**Bomb disposal robot with an arm**

**Who needs it and why**
- Police and army disposal teams must inspect, move and disrupt suspect devices while everyone stays at a distance.
- It works on roads, on rough ground and inside buildings.

**Market**
- 100 robots a year. A premium product: reliability counts for more than price.

**Carrying and access**
- Ready to travel: at most 1.65 m long, 0.80 m wide and 1.25 m high.
- Mass at most 220 kg.
- Passes a 550 mm aisle. The crew may strip parts off first with simple hand tools.

**Driving**
- At least 4 km/h on level ground.
- Turns on the spot.
- Climbs stairs of 45 degrees.

**Handling**
- Reaches 1.25 m beyond the front of the vehicle.
- Lifts 11 kg at full reach and 27 kg close in.
- Works to either side while the vehicle stands still.
- Takes objects up to 250 mm wide, and grips with at least 220 N.

**Seeing**
- One camera that can be raised to 1.5 m, turned and tilted.
- Views of the road ahead and of the gripper.

**Tools**
- Carries two disruptors with 25 mm barrels, and fires one electrically.
- No stray signal or single operator action may fire it.

**Power, control and safety**
- 24 V on board, for a 3-hour mission.
- Control by a cable to the operator.
- A stop button on the vehicle halts and holds every heavy axis.

**Environment**
- Rain, mud and grit. Crews replace worn running gear themselves.

---

## What the targets ask

Two loads set the structure. The first is 11 kg at full reach, with a lever of 1.71 m from shoulder to jaws: 108 N x 1.71 m = 185 N m. The arm itself, about 33 kg, adds some 260 N m, so the shoulder must hold 445 N m. The second is 45-degree stairs: 220 kg x 9.81 x sin 45° / 2 sides x 0.1265 m at the belt's cords = 97 N m a side.

The 550 mm aisle keeps hull and tracks narrow, while side stability wants a wide stance. So the width must come off.

## Rolling on roads, crawling on stairs

| Choice | Alternative | Why it loses |
|---|---|---|
| Four removable wheels plus swinging end tracks | Wheels alone | A 180 mm stair riser stands above the 165 mm axle |
| | Fixed tracks, 1.11 m on the ground | Turning takes 0.8 x 2,158 N x 1.11 / 4 = 480 N m, or 182 N m a side; the drive peaks at 140 |
| One swing drive per end | One per track | Two more motors and worm wheels add 11 kg |
| Strain wave gears in the arm | Worm wheel on the joint | 0.4 mm of backlash at 60 mm radius moves the gripper 11 mm |
| Elbow set 110 mm off the beam | Elbow in line | Half-heights of 32 and 38 mm collide before the forearm folds |

On wheels the wheelbase is only 356 mm, so a turn takes about 85 N m a side. The belts run 22 mm above the floor then. For stairs and aisles the wheels come off: each has three drive pins and one draw bolt, spun by a handle and tightened with a 19 mm wrench.

One 750 W gearmotor a side lies across the hull. A 17:51 chain turns one sprocket, a main belt turns the other, and lugs drive the end belts. The motor fits a hull 220 mm wide; the chain runs outside it.

A sprocket is 84 mm wide, and with six drilled windows it would weigh 7.7 kg. Twelve milled ones with 8 mm ribs between them bring it to 5.4 kg, which saves 9 kg on the four. The rim is 7 mm thick under a belt pocket. Three times the 206 kg of a robot without wheels, all on one cleat, gives 6,063 N x 51 mm / 8 / 343 mm³ = 113 MPa there; 6061-T6 yields at 240.

Each pair of swing arms is keyed to a 30 mm cross shaft. Standing on the tip wheels takes 230 kg x 9.81 / 2 x 0.379 m = 428 N m. A module 4 worm set with 30 teeth gives 0.64 x 120 x 0.85 x 30 x 0.35 = 685 N m.

The front tracks are also outriggers. At full reach with 11 kg, about 510 N m tips the robot over its front wheels and 344 N m holds it. The operator must first lower the front tracks to the floor. The controller must block long forward reaches until the swing drive's current shows that the tracks press on it, and keep them there while the arm is out. It must always limit the side reach as if the wheels were off. Neither is in the model yet. Step 2 at the end has to set both limits.

## An arm that folds onto itself

A turning torso carries shoulder, elbow and wrist pitch, then a 150 mm extension, roll and grip. The links measure 437, 345 and 806 mm. Each pitch joint is a drum between two cheeks: one is driven, the other rides on a bearing. The shoulder takes a size 40 gear, elbow and wrist a size 32. The upper tube is 76 x 64 x 4 mm; at the shoulder's 700 N m peak it sees 700,000 / 19,900 = 35 MPa across its 44 mm hand hole. The welds at its ends, beside which 6061-T6 loses about half its strength, still have to be worked out for fatigue.

| Axis | Asked | Rated / peak | Drive |
|---|---|---|---|
| Travel, a side | 97 N m | 100 / 140 | 16:1 and chain |
| Track swing | 428 N m; an estimated 565 with 27 kg in the gripper | 600 / 720 | 120:1 and worm |
| Torso, 10° slope | 82 N m | 90 / 150 | 60:1 and worm |
| Shoulder | 445 N m | 520 / 700 | 22:1 x 160 |
| Elbow | 267 N m | 281 / 484 | 11.25:1 x 160 |
| Wrist pitch | 159 N m | 190 / 380 | 9.5:1 x 160 |
| Extension | 600 N | 700 / 1,000 | Tr12 x 3 screw |
| Roll, 27 kg 75 mm off axis | 20 N m | 20 / 30 | 400:1 |
| Grip, both jaws | 53 N m | 65 / 70 | 100:1 and worm |
| Mast, under 6 kg | 59 N plus friction | 300 / 500 | two-stage screw |
| Pan / tilt | below 0.1 N m | 0.8 / 0.3 rated | small gearmotors |

The extension slides on shimmed acetal pads, still 109 mm apart at full stroke. Parallelogram links keep the jaws parallel. The mast's camera rises 610 mm on three nested tubes.

## One stop, and a firing line of its own

Two 12 V, 35 Ah batteries feed an isolator and a contactor. The stop button opens the contactor, and its second contact makes the driver hardware shut the bridges and set the brakes. Cameras and control link stay alive.

The arm's 10 mm harness rises through the torso's 18 mm bore, loops past each joint on the left and is plugged at every link. A coiled cord follows the extension; a slip ring feeds the gripper. The firing pair has its own screened, unbroken cable. Its module needs a key, then separate arm and fire commands.

## Making a hundred a year

At this volume no mould or die pays, so shapes suit laser, lathe and mill.

| Pieces | Material | Process and what it asks |
|---|---|---|
| Hull sides, decks, swing arms | 6061-T6 | Laser, then milled seats; flat plates |
| Belly, battery tray and cover | 5052-H32 | Laser and bend; generous radii |
| Drums, cheeks, boxes, gripper case | 6061-T6 | Milled; pocket corners to suit cutters |
| Sprockets, tip wheels, rollers, carriers | 6061-T6 | Turned; windows milled |
| Output hubs, links, fingers | 7075-T6 | Turned or milled |
| Arm and mast tubes | 6061-T6 | Sawn extrusion |
| Worms, cross shafts, torso spindle | 42CrMo4 | Turned or ground; worms hardened |
| Arm hubs, drive caps, axles | C45 | Turned, zinc plated |
| Slide pads; wiper | acetal; NBR | Turned; laser |

Motors, strain wave sets, worm wheels, bearings, belts, chain, wheels, actuator, cameras and batteries are bought.

## Building it, and getting back in

1. Weld the hull and bore its seats in line. Fit electrics, travel motors and cross shafts.
2. Fit arms, sprockets, rollers and belts, then tension them.
3. Build the torso on the front deck and the mast on the rear deck; close the hull.
4. Build the arm joint by joint, then add the slide, the gripper cartridge and the wheels.

The driver boards lie under a hatch below the batteries. The rear deck lifts off with the mast to bare the drives. The supply fuses, except the two on the batteries, sit outside on the tail.

## Verdicts

| Target | Verdict |
|---|---|
| 1.65 x 0.80 x 1.25 m | Met: 1.48 (fingertips to rear cleats), 0.726, 1.09 m |
| 220 kg | Missed: estimated 230 kg; shafts, arms and tracks make up 74; see step 3 below |
| 550 mm aisle | Met: 465 mm over the roller bolts, wheels off |
| 4 km/h | Met on wheels: 77 rpm on 330 mm tyres is 4.8 km/h; on the belts alone it is 3.7 |
| Turning on the spot | Met on wheels: about 89 N m a side at 230 kg and a friction of 0.8, with 100 rated and 140 peak |
| 45° stairs | To be tested: with the wheels off, 206 kg takes 90 N m a side of the 100 rated, before belt losses |
| Reach 1.25 m | Met: 1.40 m beyond the tracks |
| 11 kg at full reach | To be tested with the front tracks down: the shoulder has 17 % in hand, but the elbow only 5 % on an estimated arm mass |
| 27 kg close in | To be tested: the elbow needs about its full rating. A level wrist would need 265 N x 0.78 m = 207 N m for the load alone, above its 190, so how far the hand must point down has to be worked out |
| Both sides | 90° each way met; the safe reach there isn't shown until step 2 below sets it |
| 250 mm, 220 N | Met: 298 mm; 65 / 2 / 0.12 = 271 N a jaw |
| Camera views, raised to 1.5 m | Met: 1.69 m, with nose and wrist cameras |
| Two tools, safe firing | Two clamps with 25 mm bores provided; the barrels' fit and the firing chain to be tested; recoil on clamps and wrist gear to be worked out from the buyer's disruptor data |
| 24 V, 3 h | 24 V met; 840 Wh allows 280 W on average at best; the mission's draw has to be added up, then tested |
| Tether control | Provided; to be tested |
| Stop button | Provided; to be tested |
| Rain, mud and grit | To be tested |
| Crew replacement of running gear | Wheels and rollers met: they come off from outside; a belt change is to be tested |
| Premium cost | Not costed |
| Reliability | Not shown: the lives of gears, bearings and belts have to be worked out for the crews' yearly use |

Only the front tracks' lift is a trade-off; the other points stay open:
- Chain and belts run unguarded. The belts must stay open to climb and to shed mud; yellow labels, which the model below leaves out, mark where they run onto their wheels, and the crew turns the isolator off before reaching in. Whether that is enough has to be settled by a risk assessment, with the buyer's crews.
- The front tracks rise only 65°, because their tie rod nears the torso's pedestal.
- Above about 11° of slope the torso cannot turn a fully loaded, outstretched arm within its rating; the buyer must name the steepest slope for such work.
- With the wheels off, 11 kg at full side reach is at or past the tipping point, so step 2 must bar that pose; the buyer has yet to agree to the lost reach.
- The driver boards' heavy channels still have to be loaded to their limits of up to 11 A.

To do next; none of it is in the model below yet, and all three hold up its release:
1. Cover the chain on each side; room and mud clearance have to be worked out, between the swinging arm and the sprocket's flange.
2. Set the controller's limits for forward and side reach. Both have to be worked out with 27 kg in the gripper, and so has the swing current that shows the front tracks pressing on the floor. The side limit costs reach on wheels.
3. Take out another 10 kg plus the covers' weight and a reserve for the estimate's error, first with lithium iron phosphate batteries that bear the drives' 120 A peak and their braking current, then in the swing arms. The batteries cost more, and strength and tipping have to be worked out again.

design.py (build123d, millimetres) builds the pieces and their assembly, and ends with product, the parts list, where each made piece names the folder of its shop programs. Its other words: bodies: what moves as one, the first standing still; joins: how the copies of a body hold; joints: a tree, each at 0 in the pose drawn; stops: copies that meet at the end of a range; loops: pins that close a linkage; couples: gears, screws, belts and cables; followers: pushed along until they touch; rolls: how it runs on the floor; cables: drawn only; order: each copy with the way it comes from, and how far; show: about six seconds of the product at work; along: threaded on before the wire is fixed; carries: the load of its use; yearly: how many are made in a year; spec: the ratings, loads, sizes and flows of such a product; drives: what moves each axis; tools: tool points with their payload. Part 1 of 6:

FILE: design.py
"""Bomb disposal robot: four wheels, two pairs of swinging tracks, a seven-function arm and a camera mast."""

import math
from collections import defaultdict
from functools import cache
from itertools import product as combinations

from build123d import *


# x is forward, y to the robot's left. The pieces of one axle or joint share its origin, so their
# stations along the axis can be compared. A bearing is (bore, outside, width), a span (from, to).

# ---- Fits and standard parts
LEAD_IN = 0.5  # chamfer on every turned edge and bore mouth
EDGE_BREAK = 0.3  # chamfer on cut edges that a hand meets
RUN = 0.04  # play of a running fit or a pilot, off the shaft
SNUG = 0.02  # the same of a close sliding fit, ISO 286 g6
EASY = 0.15  # the same of a wide pilot with a milled face
PRESS, CAP_PRESS = 0.05, 0.08  # interference in reamed holes, and in turned ones
TIGHT = 0.02  # interference of the pressed ring of a rolling bearing
LIGHT_DRIVE = 0.01  # the same of a ground journal in a small ball bearing, ISO 286 k5
FIRM_DRIVE = 0.015  # in a taper roller bearing, and of a dowel, ISO 286 m6
GLUE_GAP = 0.1
TUBE_PLAY = 0.4  # a spigot in a raw tube
PITCH = {3: 0.5, 4: 0.7, 5: 0.8, 6: 1, 8: 1.25, 10: 1.5, 12: 1.75, 20: 1.5}  # ISO 261 coarse; M20 is a gland thread
CLEAR = {3: 3.4, 4: 4.5, 5: 5.5, 6: 6.6, 8: 9, 10: 11, 12: 13}  # ISO 273
CAP_HEAD = {3: (5.5, 2.5), 4: (7, 3), 5: (8.5, 4), 6: (10, 5), 8: (13, 6), 10: (16, 8)}  # ISO 4762: head, key
FLAT_HEAD = 2.24  # ISO 10642: head over thread diameter
SMALL_KEY = {3: 2, 4: 2.5, 5: 3, 6: 4, 8: 5}  # ISO 10642 and 7380
KEYS = {8: (3, 3, 1.8, 1.4), 12: (4, 4, 2.5, 1.8), 14: (5, 5, 3, 2.3),
        30: (8, 7, 4, 3.3)}  # DIN 6885: width, height, depth in shaft, in hub
KEY_SIZES = {"Swing key": (30, 70), "Hub key": (30, 80), "Torso key": (30, 36), "Grip key": (12, 28)}  # shaft, length
AXLE_BEARING, TIP_BEARING, TORSO_BEARING = (30, 62, 16), (20, 47, 20.6), (35, 62, 18)  # 6206, 3204, 32007
SPROCKET_BEARING, CHEEK_BEARING, ROLL_BEARING = (50, 80, 16), (70, 90, 10), (40, 52, 7)  # 6010, 6814, 6808
POT, WIDE_POT, POT_T = (60, 87, 80), (75, 106, 98), 8  # ring potentiometers: bore, outside, bolt circle
GROMMET_HOLE, LEAD_HOLE, CABLE_WAY = 14, 6.6, 25
SOCKET_THREAD, SOCKET_H, STOP_THREAD, PANEL_THREAD = 12, 18, 16, 22  # panel parts, all of pitch 1
SHAFT_IN_CASE, EAR_T = 14, 4  # of bought units

# ---- Hull
HULL_REAR, HULL_FRONT, HULL_FLOOR, HULL_TOP = -275, 326, 72, 278
HULL_IN, SIDE_T, BELLY_T, BELLY_BEND = 98, 12, 6, 10
HULL_OUT = HULL_IN + SIDE_T
TAIL_SLOPE, NOSE_SLOPE = 58, 86
DECK_T, DECK_W = 12, 222
DECK_TOP = HULL_TOP + DECK_T
DECK_SPANS = {1: (166.2, HULL_FRONT), -1: (HULL_REAR, 165.8)}  # the seam lies under the battery tray
DECK_SCREWS_X = {1: (178, 236, 275, 314), -1: (-266, -160, -90, 20, 135)}
HATCH_L, HATCH_W = 250, 140  # under the batteries
DECK_GROMMETS, DECK_LEADS = ((205, -86), (205, 0)), ((221, -84), (224, 17))
DECK_WAY, DECK_WAY_Y, BELLY_DRAIN = 34, -7, (0, 0, HULL_FLOOR)  # the lined hole under the connector box, and a drain screw
NOSE_CAMERA_Z, NOSE_CAMERA_D = 210, 30
BEZEL_W, BEZEL_H, BEZEL_T = 90, 76, 4

# ---- Axles and tracks; y stations count outward from the middle plane
AXLE_X, AXLE_Z, SHAFT_D, SHAFT_END = 178, 165, 30, 194.5
CARRIER_Y, CARRIER_D, CARRIER_PILOT, CARRIER_PCD = 82, 104, 75, 90
HULL_BEARING_Y, SEAL_Y, LIP_SEAL = 86, 103, (50, 62, 7)
ARM_Y, ARM_T, ARM_ROOT_R, ARM_TIP_R, ARM_LOBE_R = 113, 12, 90, 38, 18
ARM_OUT = ARM_Y + ARM_T
ARM_PILOT, ARM_PCD, ARM_FLANGE_D, ARM_FLANGE_Y, ARM_KEY_Y = 52, 76, 98, 134, 146
TIP, HOLD_DOWN, TIE_ROD = (378, -31), (202, 31), (214, -75)  # from the axle: outward, up
ROAD_ROLLERS = ((150, -88), (251, -88))
ARM_EDGE_SLOPE, NOTCH_W, NOTCH_FLOOR = -12.5, 66, -18  # the arm's upper edge, and its notch about the hold-down roller
TENSION_TRAVEL, TENSION_SPAN, TENSION_BOSS_R, TENSION_T, JACK_X, SPOOL_SEAT = 8, (-13, 14), 22, 6, 27, 139.5
EAR_AT = (53, 3)  # the tensioner's clamp screws lie outside the roller's flange, and above the belt
TRACK_Y, TRACK_OUT, FLANGE_T = 141, 193, 4
END_BELT_Y, END_BELT_W, MAIN_BELT_Y, MAIN_BELT_W = 167, 42, 207, 28
BELT_T, CLEAT_H, CLEAT_L, LUG_D, LUG_W = 7, 12, 24, 11, 14
CORD_DEPTH, END_LUGS, MAIN_LUGS = 2.5, 25, 26  # the cords lie so far from the belt's inner face, and keep the lugs' pitch
LUG_GROOVE = (159, 175)
DRUM_R, SPROCKET_D, SPROCKET_OUT, POCKETS, POCKET_D = 124, 270, 225, 13, 12.5
SPROCKET_BEARINGS_Y, SPROCKET_SHOULDERS = (141, 179), (58, 72)  # the shoulders of the inner and the outer rings
SPROCKET_WINDOWS, SPROCKET_WINDOW, SPROCKET_WINDOW_R, SPROCKET_RIB = 12, (67, 110), 10, 8  # from and to, off the axis; corners
DRIVE_CAP_Y, DRIVE_CAP_D, DRIVE_RELIEF, DRIVE_PCD = 209, 114, 80, 96
TIP_R, TIP_D, TIP_BEARING_Y, TIP_RECESS = 93, 204, 157, 10
TIP_WINDOWS, TIP_WINDOW_R, TIP_ANGLES = 8, 74, {1: 25, -1: 0}
SWING_RANGES = {1: (-70, 65), -1: (-70, 75)}  # down, it stands on its tip wheels; up, the front tie rod ends short of the pedestal
SPOOL_R, SPOOL_D, ROAD_R, ROLLER_Y, ROAD_SEAT = 30, 90, 36, 132.5, 179.5
ROLLER_BUSH, ROLLER_THREAD, ROLLER_SOCKET, END_WASHER_T = (16, 18, 17), (115.5, 126.5), 10, 6
SEAT_WASHER, LOCK_WASHER, SHOULDER_L, SHOULDER_THREAD = (13, 30, 6), (13, 25.4, 3.4), 50, 18
MID_ROLLER_Z, MID_ROLLER_SHIFT = 225, 33
MID_SCREWS_Z, MID_FOOT, MID_TAIL_W, MID_TAIL_T, MID_NECK_D = (143, 163), 123, 24, 24, 70
BELLY_ROLLER_X, BELLY_ROLLER_Z, BELLY_ROLLER_SHIFT = 35, 74, MAIN_BELT_Y - END_BELT_Y
BRACKET_SCREWS, BRACKET_SUNK, BRACKET_TOP, BRACKET_FILLET = (12, 85), 16, 118, 12

# ---- Travel drive
TRAVEL_X, TRAVEL_Z, TRAVEL_D, TRAVEL_L, TRAVEL_GEAR_L, TRAVEL_BRAKE_L = 50.5, 128, 92, 190, 52, 36
TRAVEL_PCD, TRAVEL_BOLT_ANGLE, TRAVEL_SLIDE = 68, 52, (-3.5, 2)  # the motor slides in slots to tension the chain; a key passes its runs
TRAVEL_FLANGE, FLANGE_PCD, FLANGE_PILOT, FLANGE_DEPTH, FLANGE_DOWEL = 40, 31.5, 20, 20, (5, 12)  # ISO 9409-1-31.5-4-M5
SLOT_WASHER = (8.4, 16, 1.6)  # ISO 7089
CHAIN_PITCH, CHAIN_ROLLER, CHAIN_TIP = 9.525, 6.35, 3  # ISO 606 06B
PINION_TEETH, CHAIN_WHEEL_TEETH, CHAIN_Y, CHAIN_PILOT, CHAIN_PCD = 17, 51, (130.5, 135.5), 106, 121
PINION_Y, PINION_SPIGOT, PINION_SUNK, PINION_ANGLE = 101, 3, 3, 12

# ---- Wheels
TYRE_D, TYRE_W, TYRE_Y, KNOB_H, KNOBS = 330, 126, 298, 8, 24
KNOB_ROWS = ((0, 0.3, 0, 0), (23, 0.9, 3, 0.5), (44, 4, 12, 0), (57, 12, 45, 0.5))  # off the middle, below the crown, lean, stagger
RIM_D, RIM_SEAT_D, RIM_W, RIM_DISC_Y, RIM_PILOT, RIM_PCD = 176, 152, 104, (312, 316), 44, 84
HUB_NOSE, HANDLE_Y, HANDLE_SEAT = 322, 348, 11  # the handle turns 4 outside the valve
HUB_PILOT, HUB_PILOT_L, DRIVE_PIN_D, DRAW_THREAD, HANDLE_THREAD = 40, 8, 10, (203, 220), (-13, -2.5)
DRAW_HEAD_D, DRAW_HEX, DRAW_HEX_Y = 28, 19, (355, 363)  # for a 19 wheel wrench, ISO 272
HANDLE_ANGLES = {1: 175, -1: 188}  # where the red handles stand, front and rear
VALVE_ANGLES, VALVE_Y, VALVE_L, VALVE_LEAN = {1: -15, -1: 25}, 322, 30, 14

# ---- Worm sets; z runs along the worm from the mesh toward the motor
SWING = dict(module=4, teeth=30, d=40, thread=27, neck=29.5, seat=43, bearing=(25, 52, 16.25), end=86, shaft=14, socket=27,
             face=30, box=64, side=64, room=136, motor_z=93, motor=(60, 175), pilot=40, bolt=5, bolt_at=25, tight=FIRM_DRIVE, cap=(42, 7))
TORSO = dict(module=2.5, teeth=30, d=25, thread=18, neck=18.5, seat=29, bearing=(15, 32, 9), end=56, shaft=8, socket=17,
             face=20, box=44.5, side=42, room=84, motor_z=62, motor=(36, 118), pilot=26, bolt=4, bolt_at=16.5, tight=LIGHT_DRIVE, cap=(28, 4))
GRIP = dict(module=1.5, teeth=45, d=18, thread=14, neck=14, seat=22, bearing=(12, 28, 8), end=44, shaft=8, socket=14,
            face=14, motor_z=50, tight=LIGHT_DRIVE)
PRESSURE_ANGLE, BACKLASH, MOTOR_FLANGE_T = 20, 0.1, 6  # backlash in modules
SWING_BACK, SWING_WALL, SWING_LID_T, SWING_SEAL = 35, 4, 8, (50, 62, 7)
SWING_CAP_WALL = 3  # beside the end cap, toward the torso box
SWING_Y, SWING_END = HULL_IN - SWING_BACK, SWING["room"] / 2 + SWING_WALL
SWING_SCREWS = ((-18, 30), (134, 54))  # pairs: toward the wheel, and each way along the worm
SWING_HUB, TORSO_HUB, TORSO_HUB_D, TWO_KEYS = (-55, 19), (-11, 36), 44, (0, 180)
TORSO_BOX_Y, TORSO_BOX_FLOOR, TORSO_BOX_CORNER, TORSO_COVER_T = (-82, 58), 229, 40, 4
TORSO_GAP_W = 48  # where the recess for the pedestal's screws breaks through the box's sides
TORSO_SCREWS = ((-36, -74), (36, -74), (36, 42), (3, 51))

# ---- Torso
TORSO_X, TORSO_WHEEL_Z = 275, 252
PEDESTAL_D, PEDESTAL_TOP, PEDESTAL_PILOT, PEDESTAL_PCD = 88, 352, 66, 77
TORSO_BEARINGS_Z, FELT_RING, LOCKNUT_T = (288, 334), (70, 83, 2.5), 9
SPINDLE_END, SPINDLE_FLANGE, SPINDLE_PCD, SPINDLE_PILOT, SPINDLE_BORE = 232, (354, 362), 62, 24, 18
SPINDLE_FELT, SPINDLE_SEAL_L = (21, 30, 4), 10
SPINDLE_CABLES = {"harness": (10, 0, 3.3), "shoulder": (6, 0, -5.2), "firing": (4, 5.9, -2.6),
                  "sensor": (3, -5.9, -2.6)}  # in its bore: diameter, x, y

# ---- Pitch joints: x along the link, z toward the motor
# Cup-type strain wave sets of catalogue size 32 (elbow, wrist) and 40 (shoulder), and the joints round them
#   spline: outside, thickness, bolt circle, screw; spigot: diameter, height; reach: from the cup's boss to the spline's seat
#   boss: outside, bore, thickness; bolts: circle, screw; dowels: circle, diameter; washer: bore, outside; cover: outside, inside, height
SIZE_32 = dict(size=32, spline=(110, 14, 100, 5), spigot=(90, 3), reach=28, cup=82, boss=(52, 26, 3.2), bolts=(40, 8), dowels=(45, 5),
               washer=(8.4, 15), clamp=9, drum=128, fork=42, bearing=(55, 72, 9), pot=POT, groove=(47, 80), cover=(84, 57, 13),
               root=68, root_screws=(82, 108), blend=10)
SIZE_40 = dict(size=40, spline=(135, 17, 120, 6), spigot=(110, 4), reach=34, cup=102, boss=(64, 32, 4), bolts=(50, 10), dowels=(56, 6),
               washer=(10.5, 18), clamp=13, drum=142, fork=47, bearing=CHEEK_BEARING, pot=WIDE_POT, groove=(57, 87),
               cover=(96, 70, 15), root=75, root_screws=(89, 115), blend=8.5)
WAVE_RATIO, SPLINE_SCREWS, CUP_SCREWS, DOWEL_L, WASHER_T = 160, 16, 8, 45, 1.6
NECK_FILLET, FORK_GAP, HUB_L, HUB_SUNK, LIP_T, RETAINER_T, CAP_FLANGE_T = 10, 2, 30, 2, 3, 3, 6
HUB_BORE, GENERATOR_Z, GENERATOR_WEB = 11, (8, 28), 4
GEAR_SEAT, GEAR_PILOT, GEAR_BOLTS, GEAR_SHAFT = 56, 26, 20, 14  # with size 32; a wider fork sets the gearmotor out
GEAR_CASE_END, GEAR_BOLT_SUNK, TERMINAL_BOX, TERMINAL_SIDE, TERMINAL_Z = 32, 6, (44, 106), 29, 66
PITCH_MOTORS = {"shoulder": dict(hand=-1, case=43, offset=(23, 25), can=125, end=(51, 143), box=True, strap=(45, 97)),
                "elbow": dict(hand=1, case=48, offset=(17, 26), can=125, end=(51, 143), box=True, strap=None),
                "wrist": dict(hand=1, case=48, offset=(17, 26), can=122, end=(51, 142), box=False, strap=None)}
PITCH_RANGES = {"shoulder": (-187, 23), "elbow": (-74, 146), "wrist": (-13, 207)}
CHEEK_IN, CHEEK_T, CHEEK_H = SIZE_32["fork"], 12, 84
ROOT_END, ROOT_H, ROOT_SCREWS_Y, CLIP_SCREWS = 128, 80, 26, (120, 14)
ROOT_DOWEL, ROOT_DOWELS_Y, ROOT_DOWEL_SEAT, ROOT_DOWEL_HOLE = (8, 20), 28, 8, (8.05, 13)  # pressed in the cheek, sliding in the block
SADDLE, SADDLE_FLOOR = (14, 22, 7), 2  # cable tie saddles

# ---- Links
SHOULDER_X, SHOULDER_Z = 333, 444
UPPER_ANGLE, FORE_ANGLE, WRIST_ANGLE = 149, 50, -46.5  # above the forward horizontal
ELBOW_ALONG, ELBOW_ACROSS, NECK_ANGLE, NECK_W = 423, 110, 110, 68
FORE_L, FINGER_TIP = 345, 806
SHOULDER_MOTOR, WRIST_MOTOR, SHOULDER_LEAD = 180, 198, 222  # directions in the link that carries them
ARM_TUBE_W, UPPER_TUBE_H, ARM_TUBE_WALL, UPPER_TUBE_END, FORE_TUBE_END = 76, 64, 4, 340, 255
UPPER_PORTS_X, FORE_PORTS_X, FORE_SOCKET_X = (175, 240, 305), (152, 200, 240), 205  # on the left: plug, hand hole, grommet
HAND_HOLE, HAND_COVER_W, HAND_COVER_T, PLUG_AXIS, PLUG_TAIL = 44, 52, 2, 39, 40
PLUG_HOLE, PLUG_BACK, PLUG_FLANGE, PLUG_FLANGE_T, PLUG_BOLTS = 33, 10, 39.7, 3, 31.75  # MIL-DTL-38999 series III, shell 21
PLUG_THREAD, PLUG_PITCH, PLUG_COUPLING, PLUG_RING_D = 34.9, 2.54, (7, 21), 41
FIRING_CLIPS_X, CLIP_Y, CLIP_REACH, CLIP_T = {"upper arm": (205, 285), "forearm": (240,)}, 22, 7, 1  # on the left walls
ELBOW_SENSOR_R, WRIST_SENSOR_AT = 120, (243, -22)  # where the potentiometers' leads go into their links
REST_X, REST_H, BUFFER_D = 170, 32, 34

# ---- Wrist: z along it from the pitch axis, x to the left, y up
BASE_END, BULKHEAD_END, BULKHEAD_BOLTS = 180, 206, 28
SLEEVE_W, SLEEVE_WALL, SLEEVE_END, SLEEVE_SCREW_Z = 84, 5, 488, 193
WIPER_W, WIPER_T, WIPER_FRAME_T = 86, 2, 1.5
WIPER_GRIP, WIPER_SCREW_AT, SLEEVE_DRAIN_D, WEEP_D = 0.4, 15, 5.5, 3.4  # the lip is so much tighter than the slide, each side
SLIDE_W, SLIDE_WALL, SLIDE_Z, STROKE = 70, 3, (213, 486), 150
TAIL_T, WALL_SCREW, SCREW_LEAD, ROLL_MOTOR_END = 12, 18, 3, 244
SCREW_AT, SCREW_MOTOR_D, SCREW_MOTOR_L, SCREW_PCD, NUT_D, NUT_L = (21, 21), 28, 84, 21, 18, 20
SCREW_Z, STOP_WASHER = (200, SLIDE_Z[0] + NUT_L + STROKE), (5.3, 15, 1.2)
CORD_AT, SLIP_LEAD_AT, GRIP_LEAD_R = (-3, -3), (-12, -25), 13.5
WRIST_CORD_D, COIL_R, COIL_WAY, COIL_CUP, CORD_GROMMET = 6, 12, 34, 20, (4, -8)
BASE_BORE, BASE_PLUG_Y, BASE_PLUG_DEPTH = (38, 45), -17, 34
PAD_D, PAD_T, PAD_PEG, PAD_INSET, PAD_SHIM = 16, 1.45, 9, 16, (10, 16, 0.5)  # shimmed to 0.05 from the tube as measured
WRIST_PADS_Z, WRIST_PAD_AT = (SLIDE_Z[0] + PAD_D / 2, SLEEVE_END - PAD_D / 2), 23  # two on each wall take the roll torque
NOSE_Z, NOSE_CORNER, NOSE_SCREW_AT, NOSE_SCREW_Z, FACE_PLATE_T = (420, 494), 25, 10, 428, 4
ROLL_BEARINGS_Z, ROLL_PLATE_Z, ROLL_PCD, ROLL_PILOT, ROLL_SHAFT = (436, 487), (362, 370), 34, 22, 12
ROLL_LIP, SLIP_RING_BORE, SLIP_RING_T, SLIP_RING_PCD, ROLL_TAIL, COLLAR_SCREW_Z = 47, 20, 16, 37, (372, 402), 414
ROLL_FLANGE_Z, ROLL_FLANGE_D, ROLL_BOLTS, SPANNER_HOLE = (504, 518), 66, (26, 10), (5.5, 5, 135)
SIDE_COVER_Z, SIDE_COVER_H, SIDE_COVER_T = (372, 488), 66, 3
TOP_BOX_Z, TOP_BOX_W, TOP_BOX_H = (216, 294), 56, 30
CAMERA_BLOCK_Z, ARM_CAMERA_D, ARM_CAMERA_L, ARM_CAMERA_Y, CAMERA_TAIL = (366, 432), 46, 72, 66, 20
CAMERA_BLOCK_TOP = 87
SOCKET_PLATE_X, SOCKET_PLATE_T, WRIST_SOCKET_Y, BINDING_POSTS_X, BINDING_POST_Z = 152, 8, 13, (140, 162), 20
POST_PLATE_X, POST_PLATE_Z, POST_PLATE_T, POST_SCREWS = (122, 179.5), (-14, 38), 4, ((127, 175), (-9, 33))
POST_POCKET, POST_POCKET_R, POST_POCKET_DEPTH = ((131, -4), (157, -4), (171, 13), (171, 29), (131, 29)), 6.5, 32
POST_STUD, LUG_RING_T, LUG_REACH, LUG_BARREL, LUG_TURN, NUT_T = 12, 0.8, 8.5, 9, 40, 5.2
FIRING_GROMMET, CAMERA_GROMMET = (137, 2), (156, 2)
MOUNT_X, MOUNT_L, MOUNT_Y, MOUNT_T = 236, 82, (-182, 25), 12
CLAMPS_Y, CLAMP_W, CLAMP_BORE, CLAMP_BOLTS, CLAMP_SUNK = (0, -100), 50, 25, (26, 18), 6
MOUNT_BOLTS, MOUNT_SUNK, FITTING_SUNK = (30, 8), 6.5, 4  # every screw ends inside the sleeve's wall

# ---- Gripper: x along the wrist, y the way it opens
CASE_END, CASE_W, CASE_H, LID_T, FRONT_T, THRUST_SCREWS = 610, 166, 44, 6, 8, (17, 9)
DRIVE_PIVOT, IDLE_PIVOT = (568, 42.75), (536, 73)
LINK_L, LINK_W, LINK_T, LINK_Z, LINK_SHUT, LINK_OPEN = 120, 18, 8, 22.5, -14, 90
PIN_D, PIN_SEAT, SHAFT_FLATS, FLAT_SEAT = 8, 3, 8, 5
FLAT_PLAY, FLAT_RELIEF = 0.1, 0.4  # off the flats, and off their shoulders: a link seats on the shaft's end alone
PIN_BUSH, GRIP_BUSH = (8, 10, 30), (12, 14, 6)
GRIP_MOTOR_L, GRIP_FLANGE_D, GRIP_PILOT, GRIP_BOLTS = 88, 47, 22, (15, 12.5)
FINGER_W, FINGER_STEP, JAW_X, JAW_T, JAW_GAP = 32, 694, 753, 3, 0.1
JAW_TOE, FINGER_BACK, FINGER_RIBS = 0.5, ((757, 18), (FINGER_TIP, 12)), 5  # the jaws toe in by this angle, and lie flat under load

# ---- Mast
MAST_X, MAST_Y, MAST_WALL, MAST_STAGE = -217, 65, 3, 305
MAST_TUBES = ((60, 300, 828), (50, 328, 834), (40, 328, 850))  # width, from, to
FOOT_W, FOOT_BOLTS, FOOT_SCREW_AT, FOOT_SCREW_Z = 84, 35, 10, 314
DRAIN_D, DRAIN_AT, MAST_CORD_D = 7, 15, 7
CROWN_W, CROWN_TOP, CROWN_SCREW_Z = 44, 892, 842
LIFT_HEAD_W, PAN_MOTOR_L = 45, 42
LIFT_Y, LIFT_HEAD_Z, LIFT_FOOT_Z, LIFT_BOLTS = -46, 868, 510, 17
POST_D, POST_BORE, HEAD_PLATE_Z, PAN_W, PAN_TOP, PAN_ROOF, PAN_BOLTS = 24, 13, (965, 977), 54, 1043, 6, 21
PAN_SOCKETS, YOKE_W, YOKE_LUG, TILT_Z, HEAD_SHAFT, HEAD_BOLTS = (9, 1008), 30, (5, 11), 1080, 6, 9
YOKE_Z, TILT_SCREW_Y, HEAD_LEAD_Z = (1044, 1054), -1, 1028
TILT_LOOP = 70  # the camera's lead loops so far behind the tilt axis
LUG_T, RADIO_Z, AERIAL_LUG_Z = 15, 420, 548
HEAD_CAMERA_Y, HEAD_CAMERA_D, HEAD_CASE_L, HEAD_CASE_H = -14, 16, 44, 24

# ---- Deck fittings
BATTERY_X, BATTERY, BATTERY_POLES = 12, (155, 195, 130), (70, 95, 6)  # size U1, on its side
SHEET_T, SHEET_BEND, GASKET_T = 3, 4, 1
FOAM_FREE = 1.5  # foam as cut, over foam as squeezed
TRAY_Z = DECK_TOP + GASKET_T
TRAY_L, TRAY_W, TRAY_LIP, TRAY_CORNER, VENT_D, VENT_PITCH = 324, 210, 27, 8, 7, 22
HOOD_L, HOOD_Z = 314, (324, 429)
LATCH_X, LATCH_T, LATCH_SCREWS_Z, KEEPER_Z = 34, 3, (331, 373), 310
BOX_X, BOX_Y, BOX_TOP, BOX_LID_T, BOX_WALL, BOX_FLOOR_T = (-250, -153), (-31, 22), 465, 4, 6, 16
TETHER_AT, ISOLATOR_AT, BOX_GROMMETS, STOP_X = (-183, 436), (-216, 392), ((-198, 335), (-176, 335)), -182
ARMING_X, LAMP_AT, LAMP_THREAD = -222, (-220, 436), 8
SPEAKER_X, SPEAKER_Y, SPEAKER_W, SPEAKER_D, SPEAKER_DEPTH = (231, 319), -81, 48, 36, 24
MICROPHONE_AT, MICROPHONE_H = (262, 76), 25

# ---- Electrics in the hull
BOARD_L, BOARD_W, BOARD_T, BOARD_Z, BOARD_GAP = 230, 70, 1.6, 221, 5  # two boards stand back to back under the hatch, plugs up
BOARD_CHANNELS, PLUG_OFFSETS = (-92, -60, -28, 28, 60, 92), (-7.5, 7.5)  # three heavy channels, then three light ones
BUS_PLUG_Y, STOP_PLUG_Y = -4, -13
BOARD_HOLES = ((-111, -30), (-111, 12), (111, -22), (111, 20), (5, -4))  # staggered, so that the two boards' screws miss each other
LINK_MODULE_Z, TERMINAL_FUSE_H = 362, 9
SHELF_L, SHELF_Z, SHELF_FOOT, SHELF_POSTS = BOARD_L + 4, 178, 31, (104.5, 24)
FLOOR_Z, TAIL_X = HULL_FLOOR + BELLY_T, HULL_REAR + BELLY_T
HULL_UNITS = {"Travel amplifier": ((-160, 25, FLOOR_Z), (100, 96, 34)), "Contactor": ((207, -30, FLOOR_Z), (52, 70, 48)),
              "Return diode": ((166, -38, FLOOR_Z), (26, 80, 30)), "Converter": ((120, -38, FLOOR_Z), (60, 100, 18)),
              "Firing module": ((TAIL_X, 35, 240), (50, 90, 20))}  # place, size
FUSE_AT, FUSE_WINDOW, FUSE_FLANGE = (20, 184), (40, 70), (54, 98)  # the fuse block in the tail: y and z; then high and wide
FUSE_CORNER, FUSE_DEPTH, FUSE_FACE, FUSE_COVER_TOP, COVER_SCREW_L = 4, 30, 12, 26, 20

XP, XN, YP, YN, ZP, ZN = (1, 0, 0), (-1, 0, 0), (0, 1, 0), (0, -1, 0), (0, 0, 1), (0, 0, -1)
BELOW, ABOVE = (Align.CENTER, Align.CENTER, Align.MAX), (Align.CENTER, Align.CENTER, Align.MIN)
CUT = Mode.SUBTRACT


# ======== Patterns, sketches and holes

def polar(r, angle):
    return r * math.cos(math.radians(angle)), r * math.sin(math.radians(angle))


def both(half, middle=0):
    return middle - half, middle + half


def mid(span):
    return (span[0] + span[1]) / 2


def length(span):
    return span[1] - span[0]


def ring(pcd, count, z, start=0, at=(0, 0)):
    """Points on a bolt circle."""
    return [(at[0] + x, at[1] + y, z) for x, y in (polar(pcd / 2, start + 360 * k / count) for k in range(count))]


def grid(xs, ys, zs):
    """Points at every combination; each of the three is one value or several."""
    return list(combinations(*(v if isinstance(v, tuple) else (v,) for v in (xs, ys, zs))))


def facing(points, way):
    """Places at the points, with z out of the face that looks that way."""
    return [Location(Plane(origin=point, z_dir=way)) for point in points]


def on_walls(width, z, offsets=None):
    """(points, way) for the walls of a square tube: their middles, or the given offsets for each wall."""
    return [([(way[0] * width / 2, s, z) if way[0] else (s, way[1] * width / 2, z) for s in shifts], way)
            for way, shifts in (offsets or dict.fromkeys((XP, XN, YP, YN), (0,))).items()]


def outline(*corners, plane=Plane.XY):
    """A polygon from corners (x, y) or (x, y, radius)."""
    if sum(a[0] * b[1] - b[0] * a[1] for a, b in zip(corners, corners[1:] + corners[:1])) < 0:
        corners = corners[::-1]
    with BuildSketch(plane, mode=Mode.PRIVATE) as sketch:
        Polygon(*(corner[:2] for corner in corners), align=None)
        for x, y, radius in (corner for corner in corners if len(corner) == 3):
            fillet(sketch.vertices().sort_by_distance((x, y, 0))[0], radius)
    return sketch.sketch


def half_section(start, outside, inside=0, edge=LEAD_IN):
    """Half the section of a turned piece, its edges chamfered. Steps are (diameter, up to z); inside is steps or one bore."""
    def stairs(steps):
        return [(d / 2, z) for (d, to), since in zip(steps, [start] + [to for _, to in steps]) for z in (since, to)]

    points = stairs(outside) + stairs(inside if isinstance(inside, list) else [(inside, outside[-1][1])])[::-1]
    corners = []
    for before, at, after in zip(points[-1:] + points, points, points[1:] + points[:1]):
        come, go = Vector(at) - Vector(before), Vector(after) - Vector(at)
        if edge and at[0] and come.cross(go).Z > 0 and min(come.length, go.length) > 1.9 * edge:
            corners += [tuple(Vector(at) - come.normalized() * edge)[:2], tuple(Vector(at) + go.normalized() * edge)[:2]]
        else:
            corners.append(at)
    return outline(*corners, plane=Plane.XZ)


def wrap(wheels, grow=0):
    """The closed path, anticlockwise, round wheels (x, y, r); a wheel with negative r presses it inward."""
    def touch(wheel, angle):
        return Vector(wheel[:2]) + Vector(polar(wheel[2] + grow, angle))

    following = wheels[1:] + wheels[:1]
    normals = [math.degrees(math.atan2(b[1] - a[1], b[0] - a[0]) - math.acos((a[2] - b[2]) / math.dist(a[:2], b[:2])))
               for a, b in zip(wheels, following)]
    edges = []
    for wheel, other, come, go in zip(wheels, following, normals[-1:] + normals, normals):
        turn = (go - come) % 360 if wheel[2] > 0 else -((come - go) % 360)
        edges.append(Edge.make_three_point_arc(touch(wheel, come), touch(wheel, come + turn / 2), touch(wheel, go)))
        edges.append(Edge.make_line(touch(wheel, go), touch(other, go)))
    return edges


def wrapped(wheels, grow=0, z=0):
    return Face(Wire(wrap(wheels, grow))).moved(Pos(0, 0, z))


def block(xs, ys, zs, radius=0, along=Axis.Z, mode=Mode.ADD):
    """A box between spans, its edges along one axis rounded."""
    box = Solid.make_box(length(xs), length(ys), length(zs), Plane((xs[0], ys[0], zs[0])))
    add(box.fillet(radius, box.edges().filter_by(along)) if radius else box, mode=mode)


def boss(points, way, d, height):
    with Locations(*facing(points, way)):
        Cylinder(d / 2, height, align=ABOVE)


def drilled(points, way, d, depth):
    with Locations(*facing(points, way)):
        Cylinder(d / 2, depth, align=BELOW, mode=CUT)


def bored(points, way, d, depth, mouth=None):
    """A hole with a lead-in, or with a countersink as wide as mouth."""
    mouth = mouth or d + 2 * LEAD_IN
    drilled(points, way, d, depth)
    with Locations(*facing(points, way)):
        Cone(d / 2, mouth / 2, (mouth - d) / 2, align=BELOW, mode=CUT)


def tapped(points, way, size, depth, through=False, beyond=2.5):
    """A metric thread; under a blind one the tap drill goes some pitches beyond it."""
    drilled(points, way, size, depth)
    if not through:
        drilled(points, way, round(size - PITCH[size] + 0.01, 1), depth + beyond * PITCH[size])


def countersunk(points, way, size, depth):
    bored(points, way, CLEAR[size], depth, FLAT_HEAD * size)


def counterbored(points, way, size, depth, sunk):
    drilled(points, way, CLEAR[size], depth)
    drilled(points, way, CAP_HEAD[size][0] + 1, sunk)


def keyway(shaft, span):
    """In a hub, toward +x."""
    width, _, _, depth = KEYS[shaft]
    block((0, shaft / 2 + depth), both(width / 2), span, mode=CUT)


def key_outline(shaft, z, long):
    """On the floor of a shaft's key seat, which looks toward +x."""
    width, _, depth, _ = KEYS[shaft]
    with BuildSketch(Plane(origin=(shaft / 2 - depth, 0, z), x_dir=ZP, z_dir=XP), mode=Mode.PRIVATE) as sketch:
        SlotOverall(long, width)
    return sketch.sketch


def key_seat(key, z, angles=(0,)):
    shaft, long = KEY_SIZES[key]
    for angle in angles:
        extrude(Rot(0, 0, angle) * key_outline(shaft, z, long), shaft / 3, mode=CUT)


def key_slot(shaft, mouth, deep):
    """Through the wall of a socket, toward +x, for the key of a gearmotor's shaft."""
    extrude(key_outline(shaft, mouth, 2 * deep), shaft, mode=CUT)


def sleeve(bore, outside, width, start=0, edge=LEAD_IN):
    with BuildPart() as piece:
        revolve(half_section(start, [(outside, start + width)], bore, edge))
    return piece.part


def square_tube(width, height, wall, span):
    with BuildPart() as tube:
        with BuildSketch(Plane.XY.offset(span[0])):
            RectangleRounded(width, height, wall)
            Rectangle(width - 2 * wall, height - 2 * wall, mode=CUT)
        extrude(amount=length(span))
    return tube.part


def folded(corners, thickness, bend, plane):
    """The section of a bent sheet from its outer corners, which turn left."""
    points = [Vector(corner) for corner in corners]
    normals = [(b - a).normalized().rotate(Axis.Z, 90) for a, b in zip(points, points[1:])]
    inner = [p + (a + b) * (thickness / (1 + a.dot(b))) for p, a, b in zip(points, normals[:1] + normals, normals + normals[-1:])]

    def face(line, radius):
        return [(p.X, p.Y, radius) if 0 < k < len(line) - 1 else (p.X, p.Y) for k, p in enumerate(line)]

    return outline(*face(points, bend + thickness), *face(inner, bend)[::-1], plane=plane)


# ======== Worm sets

def centres(gear):
    return (gear["module"] * gear["teeth"] + gear["d"]) / 2


def lead_angle(gear):
    return math.degrees(math.atan(gear["module"] / gear["d"]))


def worm(gear):
    """A single-start right-hand worm with a keyed socket for the motor's shaft; a groove looks toward +x at z = 0."""
    module, journal = gear["module"], gear["bearing"][0] + gear["tight"]
    lead, tip, root = math.pi * module, gear["d"] / 2 + module, gear["d"] / 2 - 1.25 * module
    turns = math.ceil(gear["thread"] / lead + 0.5)
    flank = [(r, lead / 4 + (r - gear["d"] / 2) * math.tan(math.radians(PRESSURE_ANGLE))) for r in (root, tip + 0.5)]
    with BuildPart() as groove:
        with BuildLine() as helix:
            Helix(lead, lead, gear["d"] / 2)
        sweep(outline(*flank, *((r, -z) for r, z in flank[::-1]), plane=Plane.XZ), helix.line, is_frenet=True)
    with BuildPart() as piece:
        revolve(half_section(-gear["seat"] - gear["bearing"][2],
                             [(journal, -gear["seat"]), (gear["neck"], -gear["thread"]), (2 * tip, gear["thread"]),
                              (gear["neck"], gear["seat"]), (journal, gear["end"])]).rotate(Axis.Z, 90))
        for turn in range(-turns, turns):
            with Locations((0, 0, turn * lead)):
                add(groove.part, mode=CUT)
        bored([(0, 0, gear["end"])], ZP, gear["shaft"], gear["socket"])
        key_slot(gear["shaft"], gear["end"], gear["socket"] - 1)
    return piece.part


def throat_shift(gear, z):
    """How far a wheel's teeth are shifted outward, z from its middle plane, to wrap round the worm."""
    hob = gear["d"] / 2 + 1.25 * gear["module"]
    return hob - math.sqrt(hob ** 2 - z ** 2)


def wheel_d(gear):
    return gear["module"] * (gear["teeth"] + 2.6)


def worm_wheel(gear, bore, hub_d, hub, keys=(0,)):
    """A stock wheel for a ZA worm, DIN 3975; its throat wraps round the worm. A tooth and a keyway look toward +x."""
    module, teeth, half = gear["module"], gear["teeth"], gear["face"] / 2
    pitch_r, pressure = module * teeth / 2, math.radians(PRESSURE_ANGLE)

    def gap(z):
        shift, twist = throat_shift(gear, z), z * math.tan(math.radians(lead_angle(gear))) / pitch_r
        depth = pitch_r - 1.25 * module + shift, wheel_d(gear) / 2 + 0.5
        flank = []
        for r in (depth[0], depth[0] + 0.4 * length(depth), depth[1]):
            roll = math.acos(min(pitch_r * math.cos(pressure) / r, 1))
            width = (math.pi / 2 + BACKLASH) / teeth - shift * math.tan(pressure) / pitch_r
            flank.append(polar(r, math.degrees(width - math.tan(pressure) + pressure + math.tan(roll) - roll)))
        other = [(x, -y) for x, y in flank[::-1]]
        edges = [Edge.make_three_point_arc(*flank), Edge.make_line(flank[-1], other[0]), Edge.make_three_point_arc(*other),
                 Edge.make_line(other[-1], flank[0])]
        return Face(Wire(edges)).moved(Pos(0, 0, z) * Rot(0, 0, 180 / teeth + math.degrees(twist)))

    with BuildPart() as space:
        loft([gap((half + 0.2) * k / 2) for k in range(-2, 3)])
    with BuildPart() as wheel:
        revolve(half_section(hub[0], [(hub_d, -half), (wheel_d(gear), half), (hub_d, hub[1])], bore))
        Torus(centres(gear), gear["d"] / 2 - module, mode=CUT)
        with PolarLocations(0, teeth):
            add(space.part, mode=CUT)
        for angle in keys:
            with Locations(Rot(0, 0, angle)):
                keyway(bore, hub)
    return wheel.part


def motor_bolts(gear, z):
    return grid(both(gear["bolt_at"]), both(gear["bolt_at"]), z)


def worm_bore(gear, far):
    """One bore for both of a worm's bearings, and the threads for its gearmotor.

    Through its far end, which a cap shuts later, an anvil backs the bearing's inner ring and then the worm while they are pressed."""
    mouth, depth = [(0, 0, gear["box"])], gear["box"] + gear["seat"] + gear["bearing"][2]
    bored(mouth, ZP, gear["bearing"][1], depth)
    drilled(mouth, ZP, gear["pilot"], gear["box"] + far)
    bored([(0, 0, -far)], ZN, *gear["cap"])
    tapped(motor_bolts(gear, gear["box"]), ZP, gear["bolt"], 13)


def motor_adapter(gear):
    """Its spigot is faced at assembly to set the worm's bearings; its bore centres the gearmotor."""
    with BuildPart() as adapter:
        revolve(half_section(gear["seat"] + gear["bearing"][2], [(gear["bearing"][1] - RUN, gear["box"] + 2)]))
        block(both(gear["side"] / 2), both(gear["side"] / 2), (gear["box"], gear["motor_z"]), 3)
        bored([(0, 0, gear["motor_z"])], ZP, gear["pilot"], gear["box"])
        drilled(motor_bolts(gear, gear["motor_z"]), ZP, CLEAR[gear["bolt"]], gear["motor_z"] - gear["box"])
    return adapter.part


def make_swing_worm():
    return worm(SWING)


def make_swing_wheel():
    return worm_wheel(SWING, SHAFT_D, SWING_SEAL[0], SWING_HUB, TWO_KEYS)


def make_swing_box():
    """Shuts worm and wheel in with their grease. The swing carrier is its lid, and centres it on the cross shaft."""
    half, wheel, room = SWING["side"] / 2, centres(SWING), SWING["room"]
    edge = (-half, SWING["box"]), (half + 8, SWING["box"], 12), (wheel - 20, SWING_END, 20), (wheel + SWING_END, SWING_END, 42)
    with BuildPart() as box:
        extrude(outline(*edge, *((x, -z, *radius) for x, z, *radius in edge[::-1]), plane=Plane.XZ.offset(-half)), half + SWING_BACK)
        block((-half, wheel), (-SWING_BACK, SWING["cap"][0] / 2 + SWING_CAP_WALL), (-SWING_END, 0))
        bored([(wheel, -SWING_BACK, 0)], YN, room, SWING_BACK + SWING["face"] / 2 + 8)
        bored([(wheel, half, 0)], YP, SWING_SEAL[1], half)
        worm_bore(SWING, SWING_END)
        for x, z in SWING_SCREWS:
            tapped(grid(x, -SWING_BACK, both(z)), YN, 8, 15)
    return box.part


def make_swing_adapter():
    return motor_adapter(SWING)


def make_torso_worm():
    return worm(TORSO)


def make_torso_wheel():
    return worm_wheel(TORSO, SHAFT_D, TORSO_HUB_D, TORSO_HUB)


TORSO_WORM = Location(Plane((TORSO_X, -centres(TORSO), TORSO_WHEEL_Z), x_dir=YP, z_dir=XN))


def torso_screws(z):
    return [(TORSO_X + x, y, z) for x, y in TORSO_SCREWS]


def torso_box_outline():
    """One corner is cut off for the front swing box."""
    (rear, front), (right, left) = both(TORSO["box"], TORSO_X), TORSO_BOX_Y
    return outline((rear, right), (front, right), (front, left), (rear + TORSO_BOX_CORNER, left), (rear, left - TORSO_BOX_CORNER),
                   plane=Plane.XY.offset(TORSO_BOX_FLOOR))


def make_torso_box():
    """Shuts worm and wheel in with their grease. Its spigot shares the deck's bore with the pedestal's, which sets the mesh."""
    roof, mouth = HULL_TOP - 6.5, [(TORSO_X, 0, TORSO_BOX_FLOOR)]
    with BuildPart() as box:
        extrude(torso_box_outline(), HULL_TOP - TORSO_BOX_FLOOR)
        drilled([(TORSO_X, 0, HULL_TOP)], ZP, PEDESTAL_D + 6, HULL_TOP - roof)  # clears the pedestal's screws
        with Locations(*(Pos(TORSO_X, 0) * Rot(0, 0, way) for way in (0, 135, 180))):  # its rim ends bluntly at front, cut corner and rear
            block((0, PEDESTAL_D), both(TORSO_GAP_W / 2), (roof, HULL_TOP), mode=CUT)
        boss([(TORSO_X, 0, roof)], ZP, PEDESTAL_PILOT - EASY, HULL_TOP + DECK_T / 2 - roof)
        drilled(mouth, ZN, TORSO["room"], TORSO_WHEEL_Z + TORSO["face"] / 2 + 3 - TORSO_BOX_FLOOR)
        drilled(mouth, ZN, TORSO_HUB_D + 2, DECK_TOP - TORSO_BOX_FLOOR)
        drilled(torso_screws(HULL_TOP), ZP, CLEAR[6], HULL_TOP - TORSO_BOX_FLOOR)
        with Locations(TORSO_WORM):
            worm_bore(TORSO, TORSO["box"])
    return box.part


def make_torso_cover():
    with BuildPart() as cover:
        extrude(torso_box_outline(), -TORSO_COVER_T)
        drilled([(TORSO_X, 0, TORSO_BOX_FLOOR)], ZP, SPINDLE_FELT[0] + 3, TORSO_COVER_T)
        drilled(torso_screws(TORSO_BOX_FLOOR), ZP, CLEAR[6], TORSO_COVER_T)
    return cover.part


def make_spindle_felt():
    """Squeezed by a quarter under the spindle's end; keeps the grease in the torso box."""
    return sleeve(*SPINDLE_FELT, edge=0)


def make_torso_adapter():
    return motor_adapter(TORSO)


def make_grip_worm():
    return worm(GRIP)


def make_grip_wheel():
    return worm_wheel(GRIP, GRIP_BUSH[0], 22, both(CASE_H / 2 - LID_T - 0.2))


# ======== Hull

HULL_CORNERS = ((HULL_REAR, HULL_TOP), (HULL_REAR, HULL_FLOOR + TAIL_SLOPE), (HULL_REAR + TAIL_SLOPE, HULL_FLOOR),
                (HULL_FRONT - NOSE_SLOPE, HULL_FLOOR), (HULL_FRONT, HULL_FLOOR + NOSE_SLOPE), (HULL_FRONT, HULL_TOP))


def side_screws(hand):
    """Countersunk screws through a hull side, seen from the right, by what they hold: (size, points). hand is 1 on the right."""
    z, swing_z = hand * SIDE_T / 2, AXLE_Z + centres(SWING)
    return {"front carrier": (6, ring(CARRIER_PCD, 4, z, 45, (AXLE_X, AXLE_Z))),
            "rear carrier": (6, ring(CARRIER_PCD, 4, z, 45, (-AXLE_X, AXLE_Z))),
            "swing": (8, [point for down, along in SWING_SCREWS for point in grid(both(along, -hand * AXLE_X), swing_z - down, z)])}


def bracket_screws(z):
    return grid(both(BRACKET_SCREWS[0]), BRACKET_SCREWS[1], z)


def travel_screws(z):
    """In the right side."""
    return ring(TRAVEL_PCD, 4, z, TRAVEL_BOLT_ANGLE, (TRAVEL_X, TRAVEL_Z))


def hull_side(hand):
    """Its seats are bored in line, and its holes drilled, when the hull is welded."""
    face, out = hand * SIDE_T / 2, (0, 0, hand)
    with BuildPart() as side:
        extrude(outline(HULL_CORNERS[0], *((*corner, BELLY_BEND + BELLY_T) for corner in HULL_CORNERS[1:-1]), HULL_CORNERS[-1]),
                SIDE_T / 2, both=True)
        drilled(grid(both(AXLE_X), AXLE_Z, face), out, CARRIER_PILOT, SIDE_T)
        with BuildSketch():
            for points, width in (([(TRAVEL_X, TRAVEL_Z, 0)], TRAVEL_FLANGE + 2), (travel_screws(0), CLEAR[8])):
                with Locations(*((hand * (x + mid(TRAVEL_SLIDE)), z) for x, z, _ in points)):
                    SlotCenterToCenter(length(TRAVEL_SLIDE), width)
        extrude(amount=SIDE_T / 2, both=True, mode=CUT)
        for size, points in side_screws(hand).values():
            countersunk(points, out, size, SIDE_T)
        tapped(grid(0, MID_SCREWS_Z, face), out, 8, SIDE_T, through=True)
        tapped(bracket_screws(face), out, 10, SIDE_T, through=True)
        tapped(grid(DECK_SCREWS_X[1] + DECK_SCREWS_X[-1], HULL_TOP, 0), YP, 5, 12)
    return side.part


def make_right_hull_side():
    return hull_side(1)


def make_left_hull_side():
    return hull_side(-1)


def unit_place(name):
    """Of a unit on the hull's floor or tail, z away from the plate."""
    at = HULL_UNITS[name][0]
    return Pos(*at) * Rot(0, 90 * (at[0] == TAIL_X), 0)


def unit_screws(name, z):
    """The two ears of a unit, about its middle."""
    return grid(0, both(HULL_UNITS[name][1][1] / 2 - 5), z)


FUSE_PLACE = Pos(HULL_REAR, *FUSE_AT) * Rot(0, -90, 0)  # z out of the tail


def fuse_screws(z):
    return grid(both(FUSE_FLANGE[0] / 2 - 7), both(FUSE_FLANGE[1] / 2 - 6), z)


def bezel_screws(x):
    return grid(x, both(BEZEL_W / 2 - 7), both(BEZEL_H / 2 - 7, NOSE_CAMERA_Z))


def make_belly():
    """Tail, floor and nose in one folded plate."""
    with BuildPart() as belly:
        extrude(folded(HULL_CORNERS, BELLY_T, BELLY_BEND, Plane.XZ), HULL_IN, both=True)
        drilled([(HULL_FRONT, 0, NOSE_CAMERA_Z)], XP, NOSE_CAMERA_D + 2, BELLY_T)
        tapped(bezel_screws(HULL_FRONT), XP, 4, BELLY_T, through=True)
        tapped([BELLY_DRAIN, *shelf_posts(HULL_FLOOR)], ZN, 6, BELLY_T, through=True)
        for name in HULL_UNITS:
            with Locations(unit_place(name)):
                tapped(unit_screws(name, 0), ZP, 4, BELLY_T, through=True)
        with Locations(FUSE_PLACE):
            block(both(FUSE_WINDOW[0] / 2), both(FUSE_WINDOW[1] / 2), (-BELLY_T, 0), FUSE_CORNER, mode=CUT)
            tapped(fuse_screws(0), ZP, 4, BELLY_T, through=True)
    return belly.part


def deck_screws(end, z):
    return grid(DECK_SCREWS_X[end], both(HULL_IN + SIDE_T / 2), z)


def tray_screws(z):
    return grid((BATTERY_X, *both(HATCH_L / 2 + 12, BATTERY_X)), both(HATCH_W / 2 + 12), z)


def box_screws(z):
    return grid(both(33, mid(BOX_X)), mid(BOX_Y), z)


def speaker_screws(z):
    return grid((SPEAKER_X[0] + 12, SPEAKER_X[0] + 50), SPEAKER_Y + 14, z)


def deck_plate(end):
    with BuildPart() as plate:
        block(DECK_SPANS[end], both(DECK_W / 2), (HULL_TOP, DECK_TOP), 3)
        counterbored(deck_screws(end, DECK_TOP), ZP, 5, DECK_T, DECK_T / 2)
    return plate.part

def make_front_deck():
    """Carries the arm."""
    with BuildPart() as deck:
        add(deck_plate(1))
        drilled([(TORSO_X, 0, DECK_TOP)], ZP, PEDESTAL_PILOT, DECK_T)
        drilled(ring(PEDESTAL_PCD, 8, DECK_TOP, 22.5, (TORSO_X, 0)), ZP, CLEAR[6], DECK_T)
        tapped(speaker_screws(DECK_TOP) + grid(MICROPHONE_AT[0], both(17, MICROPHONE_AT[1]), DECK_TOP), ZP, 4,
               DECK_T, through=True)
        tapped(torso_screws(HULL_TOP), ZN, 6, 8.5, beyond=1.5)
        drilled([(*at, DECK_TOP) for at in DECK_GROMMETS], ZP, GROMMET_HOLE, DECK_T)
        drilled([(*at, DECK_TOP) for at in DECK_LEADS], ZP, LEAD_HOLE, DECK_T)
    return deck.part


def make_rear_deck():
    """Lifts off with the mast, and lays the drives bare; the boards lie under its hatch."""
    with BuildPart() as deck:
        add(deck_plate(-1))
        block(both(HATCH_L / 2, BATTERY_X), both(HATCH_W / 2), (HULL_TOP, DECK_TOP), 15, mode=CUT)
        tapped(tray_screws(DECK_TOP), ZP, 4, 7.5)
        tapped(grid(both(FOOT_BOLTS, MAST_X), both(FOOT_BOLTS, MAST_Y), DECK_TOP), ZP, 6, DECK_T, through=True)
        drilled(box_screws(DECK_TOP), ZP, CLEAR[5], DECK_T)
        drilled([(MAST_X, MAST_Y, DECK_TOP)], ZP, CABLE_WAY, DECK_T)
        drilled([(mid(BOX_X), DECK_WAY_Y, DECK_TOP)], ZP, DECK_WAY, DECK_T)
    return deck.part


BOARDS = {name: Rot(0, 0, turn) * Pos(0, -SHEET_T / 2 - BOARD_GAP, BOARD_Z) * Rot(90, 0, 0)
          for name, turn in (("arm", 0), ("hull", 180))}
SHELF_CORNERS = ((-SHEET_T / 2, BOARD_Z + BOARD_W / 2 - 6), (-SHEET_T / 2, SHELF_Z), (SHELF_FOOT, SHELF_Z))


def board_screws(z):
    return [(*at, z) for at in BOARD_HOLES]


def shelf_posts(z):
    return grid(both(SHELF_POSTS[0]), SHELF_POSTS[1], z)


def make_board_shelf():
    with BuildPart() as shelf:
        extrude(folded(SHELF_CORNERS, SHEET_T, SHEET_BEND, Plane.YZ), SHELF_L / 2, both=True)
        drilled(shelf_posts(SHELF_Z), ZN, CLEAR[6], SHEET_T)
        with Locations(*BOARDS.values()):
            tapped(board_screws(-BOARD_GAP), ZP, 3, SHEET_T, through=True)
    return shelf.part


def make_driver_board():
    """Six motor channels, each with its own fuse, current limit and brake output; their controller and its serial link."""
    with BuildPart() as board:
        Box(BOARD_L, BOARD_W, BOARD_T, align=ABOVE)
        drilled(board_screws(BOARD_T), ZP, 3.2, BOARD_T)
    return board.part


def make_bezel():
    """Carries the drive camera in the nose."""
    face = HULL_FRONT + BEZEL_T
    with BuildPart() as bezel:
        block((HULL_FRONT, face), both(BEZEL_W / 2), both(BEZEL_H / 2, NOSE_CAMERA_Z), 5, Axis.X)
        block((face, face + 8), both(30), both(28, NOSE_CAMERA_Z), 14, Axis.X)
        block((face + 4, face + 8), both(25), both(23, NOSE_CAMERA_Z), 10, Axis.X, CUT)
        bored([(face + 4, 0, NOSE_CAMERA_Z)], XP, NOSE_CAMERA_D, 8)
        drilled(bezel_screws(face), XP, CLEAR[4], BEZEL_T)
    return bezel.part


# ======== Cross shafts and swing arms

def carrier(*flange):
    with BuildPart() as piece:
        revolve(half_section(CARRIER_Y, [*flange, (CARRIER_PILOT - RUN, HULL_OUT)],
                             [(54, HULL_BEARING_Y), (AXLE_BEARING[1] - TIGHT, HULL_OUT)]))
        tapped(ring(CARRIER_PCD, 4, CARRIER_Y, 45), ZN, 6, HULL_IN - CARRIER_Y, through=True)
    return piece.part


def make_bearing_carrier():
    with BuildPart() as piece:
        add(carrier((CARRIER_D, HULL_IN)))
        tapped(ring(POT[2], 4, CARRIER_Y), ZN, 3, 9)
    return piece.part


def make_swing_carrier():
    return carrier((CARRIER_D, HULL_IN - SWING_LID_T), (SWING["room"] - EASY, HULL_IN))


def make_cross_shaft():
    with BuildPart() as shaft:
        Cylinder((SHAFT_D - SNUG) / 2, 2 * SHAFT_END)
        chamfer(shaft.edges().filter_by(GeomType.CIRCLE), 0.3)
        for z in both(ARM_KEY_Y):
            key_seat("Hub key", z, TWO_KEYS)
        key_seat("Swing key", SWING_Y + mid(SWING_HUB), TWO_KEYS)
        tapped([(0, 0, SHAFT_END)], ZP, 8, 18)
        tapped([(0, 0, -SHAFT_END)], ZN, 8, 18)
    return shaft.part


INNER_SPACER_L = length(SPROCKET_BEARINGS_Y) - SPROCKET_BEARING[2]
LONG_SPACER_END = SWING_Y + SWING_HUB[0] - INNER_SPACER_L  # a short spacer fills the room that the swing box needs to go in


def make_long_spacer():
    """Between the worm wheel and the far bearing; its collar turns the potentiometer."""
    with BuildPart() as spacer:
        revolve(half_section(-HULL_BEARING_Y, [(38, 1 - CARRIER_Y), (POT[0], POT_T + 1 - CARRIER_Y), (38, LONG_SPACER_END)],
                             SHAFT_D + 0.2))
    return spacer.part


def make_wheel_spacer():
    """Faced at assembly to the welded hull's width."""
    return sleeve(SHAFT_D + 0.2, 38, HULL_BEARING_Y - SWING_Y - SWING_HUB[1])


def make_arm_hub():
    """Reaches to the shaft's end, and carries the sprocket's bearings. 720 N m press the flanks of its two keys with 111 MPa."""
    start = HULL_BEARING_Y + AXLE_BEARING[2]
    with BuildPart() as hub:
        revolve(half_section(start, [(40, SEAL_Y), (LIP_SEAL[0], ARM_Y), (ARM_PILOT - EASY, ARM_OUT), (ARM_FLANGE_D, ARM_FLANGE_Y),
                                     (56, TRACK_Y), (SPROCKET_BEARING[0] - SNUG, SHAFT_END)], SHAFT_D))
        with PolarLocations(0, len(TWO_KEYS)):
            keyway(SHAFT_D, (start, SHAFT_END))
        countersunk(ring(ARM_PCD, 6, ARM_FLANGE_Y), ZP, 8, ARM_FLANGE_Y - ARM_OUT)
    return hub.part


TENSIONER = Pos(*HOLD_DOWN) * Rot(0, 0, ARM_EDGE_SLOPE)


def ear_screws(z):
    return grid(both(EAR_AT[0]), EAR_AT[1], z)


def make_swing_arm():
    face, lobes = ARM_T / 2, [(*at, ARM_LOBE_R) for at in ROAD_ROLLERS]
    with BuildPart() as arm:
        extrude(wrapped([(0, 0, ARM_ROOT_R), *lobes, (ROAD_ROLLERS[1][0] + 42, -94, -20), (*TIP, ARM_TIP_R)]), face, both=True)
        drilled([(0, 0, face)], ZP, ARM_PILOT, ARM_T)
        drilled([(*TIP, face)], ZP, TIP_BEARING[0], ARM_T)
        drilled([(*TIE_ROD, face)], ZP, CLEAR[10], ARM_T)
        tapped(ring(ARM_PCD, 6, face, 30), ZP, 8, ARM_T, through=True)
        tapped([(*at, face) for at in ROAD_ROLLERS], ZP, 12, ARM_T, through=True)
        with Locations(TENSIONER):
            block(both(NOTCH_W / 2), (NOTCH_FLOOR, NOTCH_FLOOR + NOTCH_W), both(face), 2, mode=CUT)
            tapped(grid(both(JACK_X), NOTCH_FLOOR, 0), YP, 5, 18)
            tapped(ear_screws(face), ZP, 6, ARM_T, through=True)
    return arm.part


def make_tie_rod():
    with BuildPart() as rod:
        revolve(half_section(-ARM_Y, [(20, ARM_Y)]))
        tapped([(0, 0, ARM_Y)], ZP, 10, 21)
        tapped([(0, 0, -ARM_Y)], ZN, 10, 21)
    return rod.part


def make_tension_block():
    """Slides in the arm's notch; z = 0 is the arm's outer face. Two screws draw its roller down onto the belt, and two in its ears clamp it."""
    seat, inner, (low, high) = SPOOL_SEAT - ARM_OUT, 0.5 - ARM_T, TENSION_SPAN
    with BuildPart() as tensioner:
        with BuildSketch(Plane.XY.offset(inner)) as side:
            Circle(TENSION_BOSS_R)
            split(bisect_by=Plane.ZX.offset(low))
            with Locations((0, mid(TENSION_SPAN))):
                Rectangle(NOTCH_W - 0.6, length(TENSION_SPAN))
            fillet([v for v in side.vertices() if abs(v.Y - high) < 0.01 and abs(v.X) < TENSION_BOSS_R], 3.2)
        extrude(amount=seat - inner)
        block(both(EAR_AT[0] + 8), TENSION_SPAN, (0, TENSION_T))
        with BuildSketch():
            with Locations(*ear_screws(0)):
                SlotCenterToCenter(TENSION_TRAVEL, CLEAR[6], rotation=90)
        extrude(amount=TENSION_T, mode=CUT)
        bored([(0, 0, seat)], ZP, ROLLER_BUSH[0], ROLLER_SOCKET)
        tapped([(0, 0, seat)], ZP, 10, seat - inner, through=True)
        drilled(grid(both(JACK_X), high, -ARM_T / 2), YP, CLEAR[5], length(TENSION_SPAN))
    return tensioner.part


BRACKET_Z, MID_JACK_Y = (BELLY_ROLLER_Z - 12, BRACKET_SCREWS[1] + 7), HULL_OUT + MID_TAIL_T / 2


def make_roller_bracket():
    """Carries the two rollers on top of the main belt's lower run, and the screw that tensions that belt; y is height.

    Its upright bears on the hull 33 above the screws: on a kerb each takes 1.6 kN, and 4.8 kN in a bump of 3 g."""
    face, half, post, (low, high) = ARM_OUT + BELLY_ROLLER_SHIFT, BELLY_ROLLER_X + 13, MID_TAIL_W / 2, BRACKET_Z
    edge = (half, low, 4), (half, high, 4), (post, high, BRACKET_FILLET), (post, BRACKET_TOP, 2)
    with BuildPart() as bracket:
        extrude(outline(*edge, *((-x, z, radius) for x, z, radius in edge[::-1]), plane=Plane.XY.offset(HULL_OUT)), face - HULL_OUT)
        counterbored(bracket_screws(face), ZP, 10, face - HULL_OUT, BRACKET_SUNK)
        tapped(grid(both(BELLY_ROLLER_X), BELLY_ROLLER_Z, face), ZP, 12, 16)
        drilled([(0, low, MID_JACK_Y)], YN, CLEAR[6], BRACKET_TOP - low)
    return bracket.part
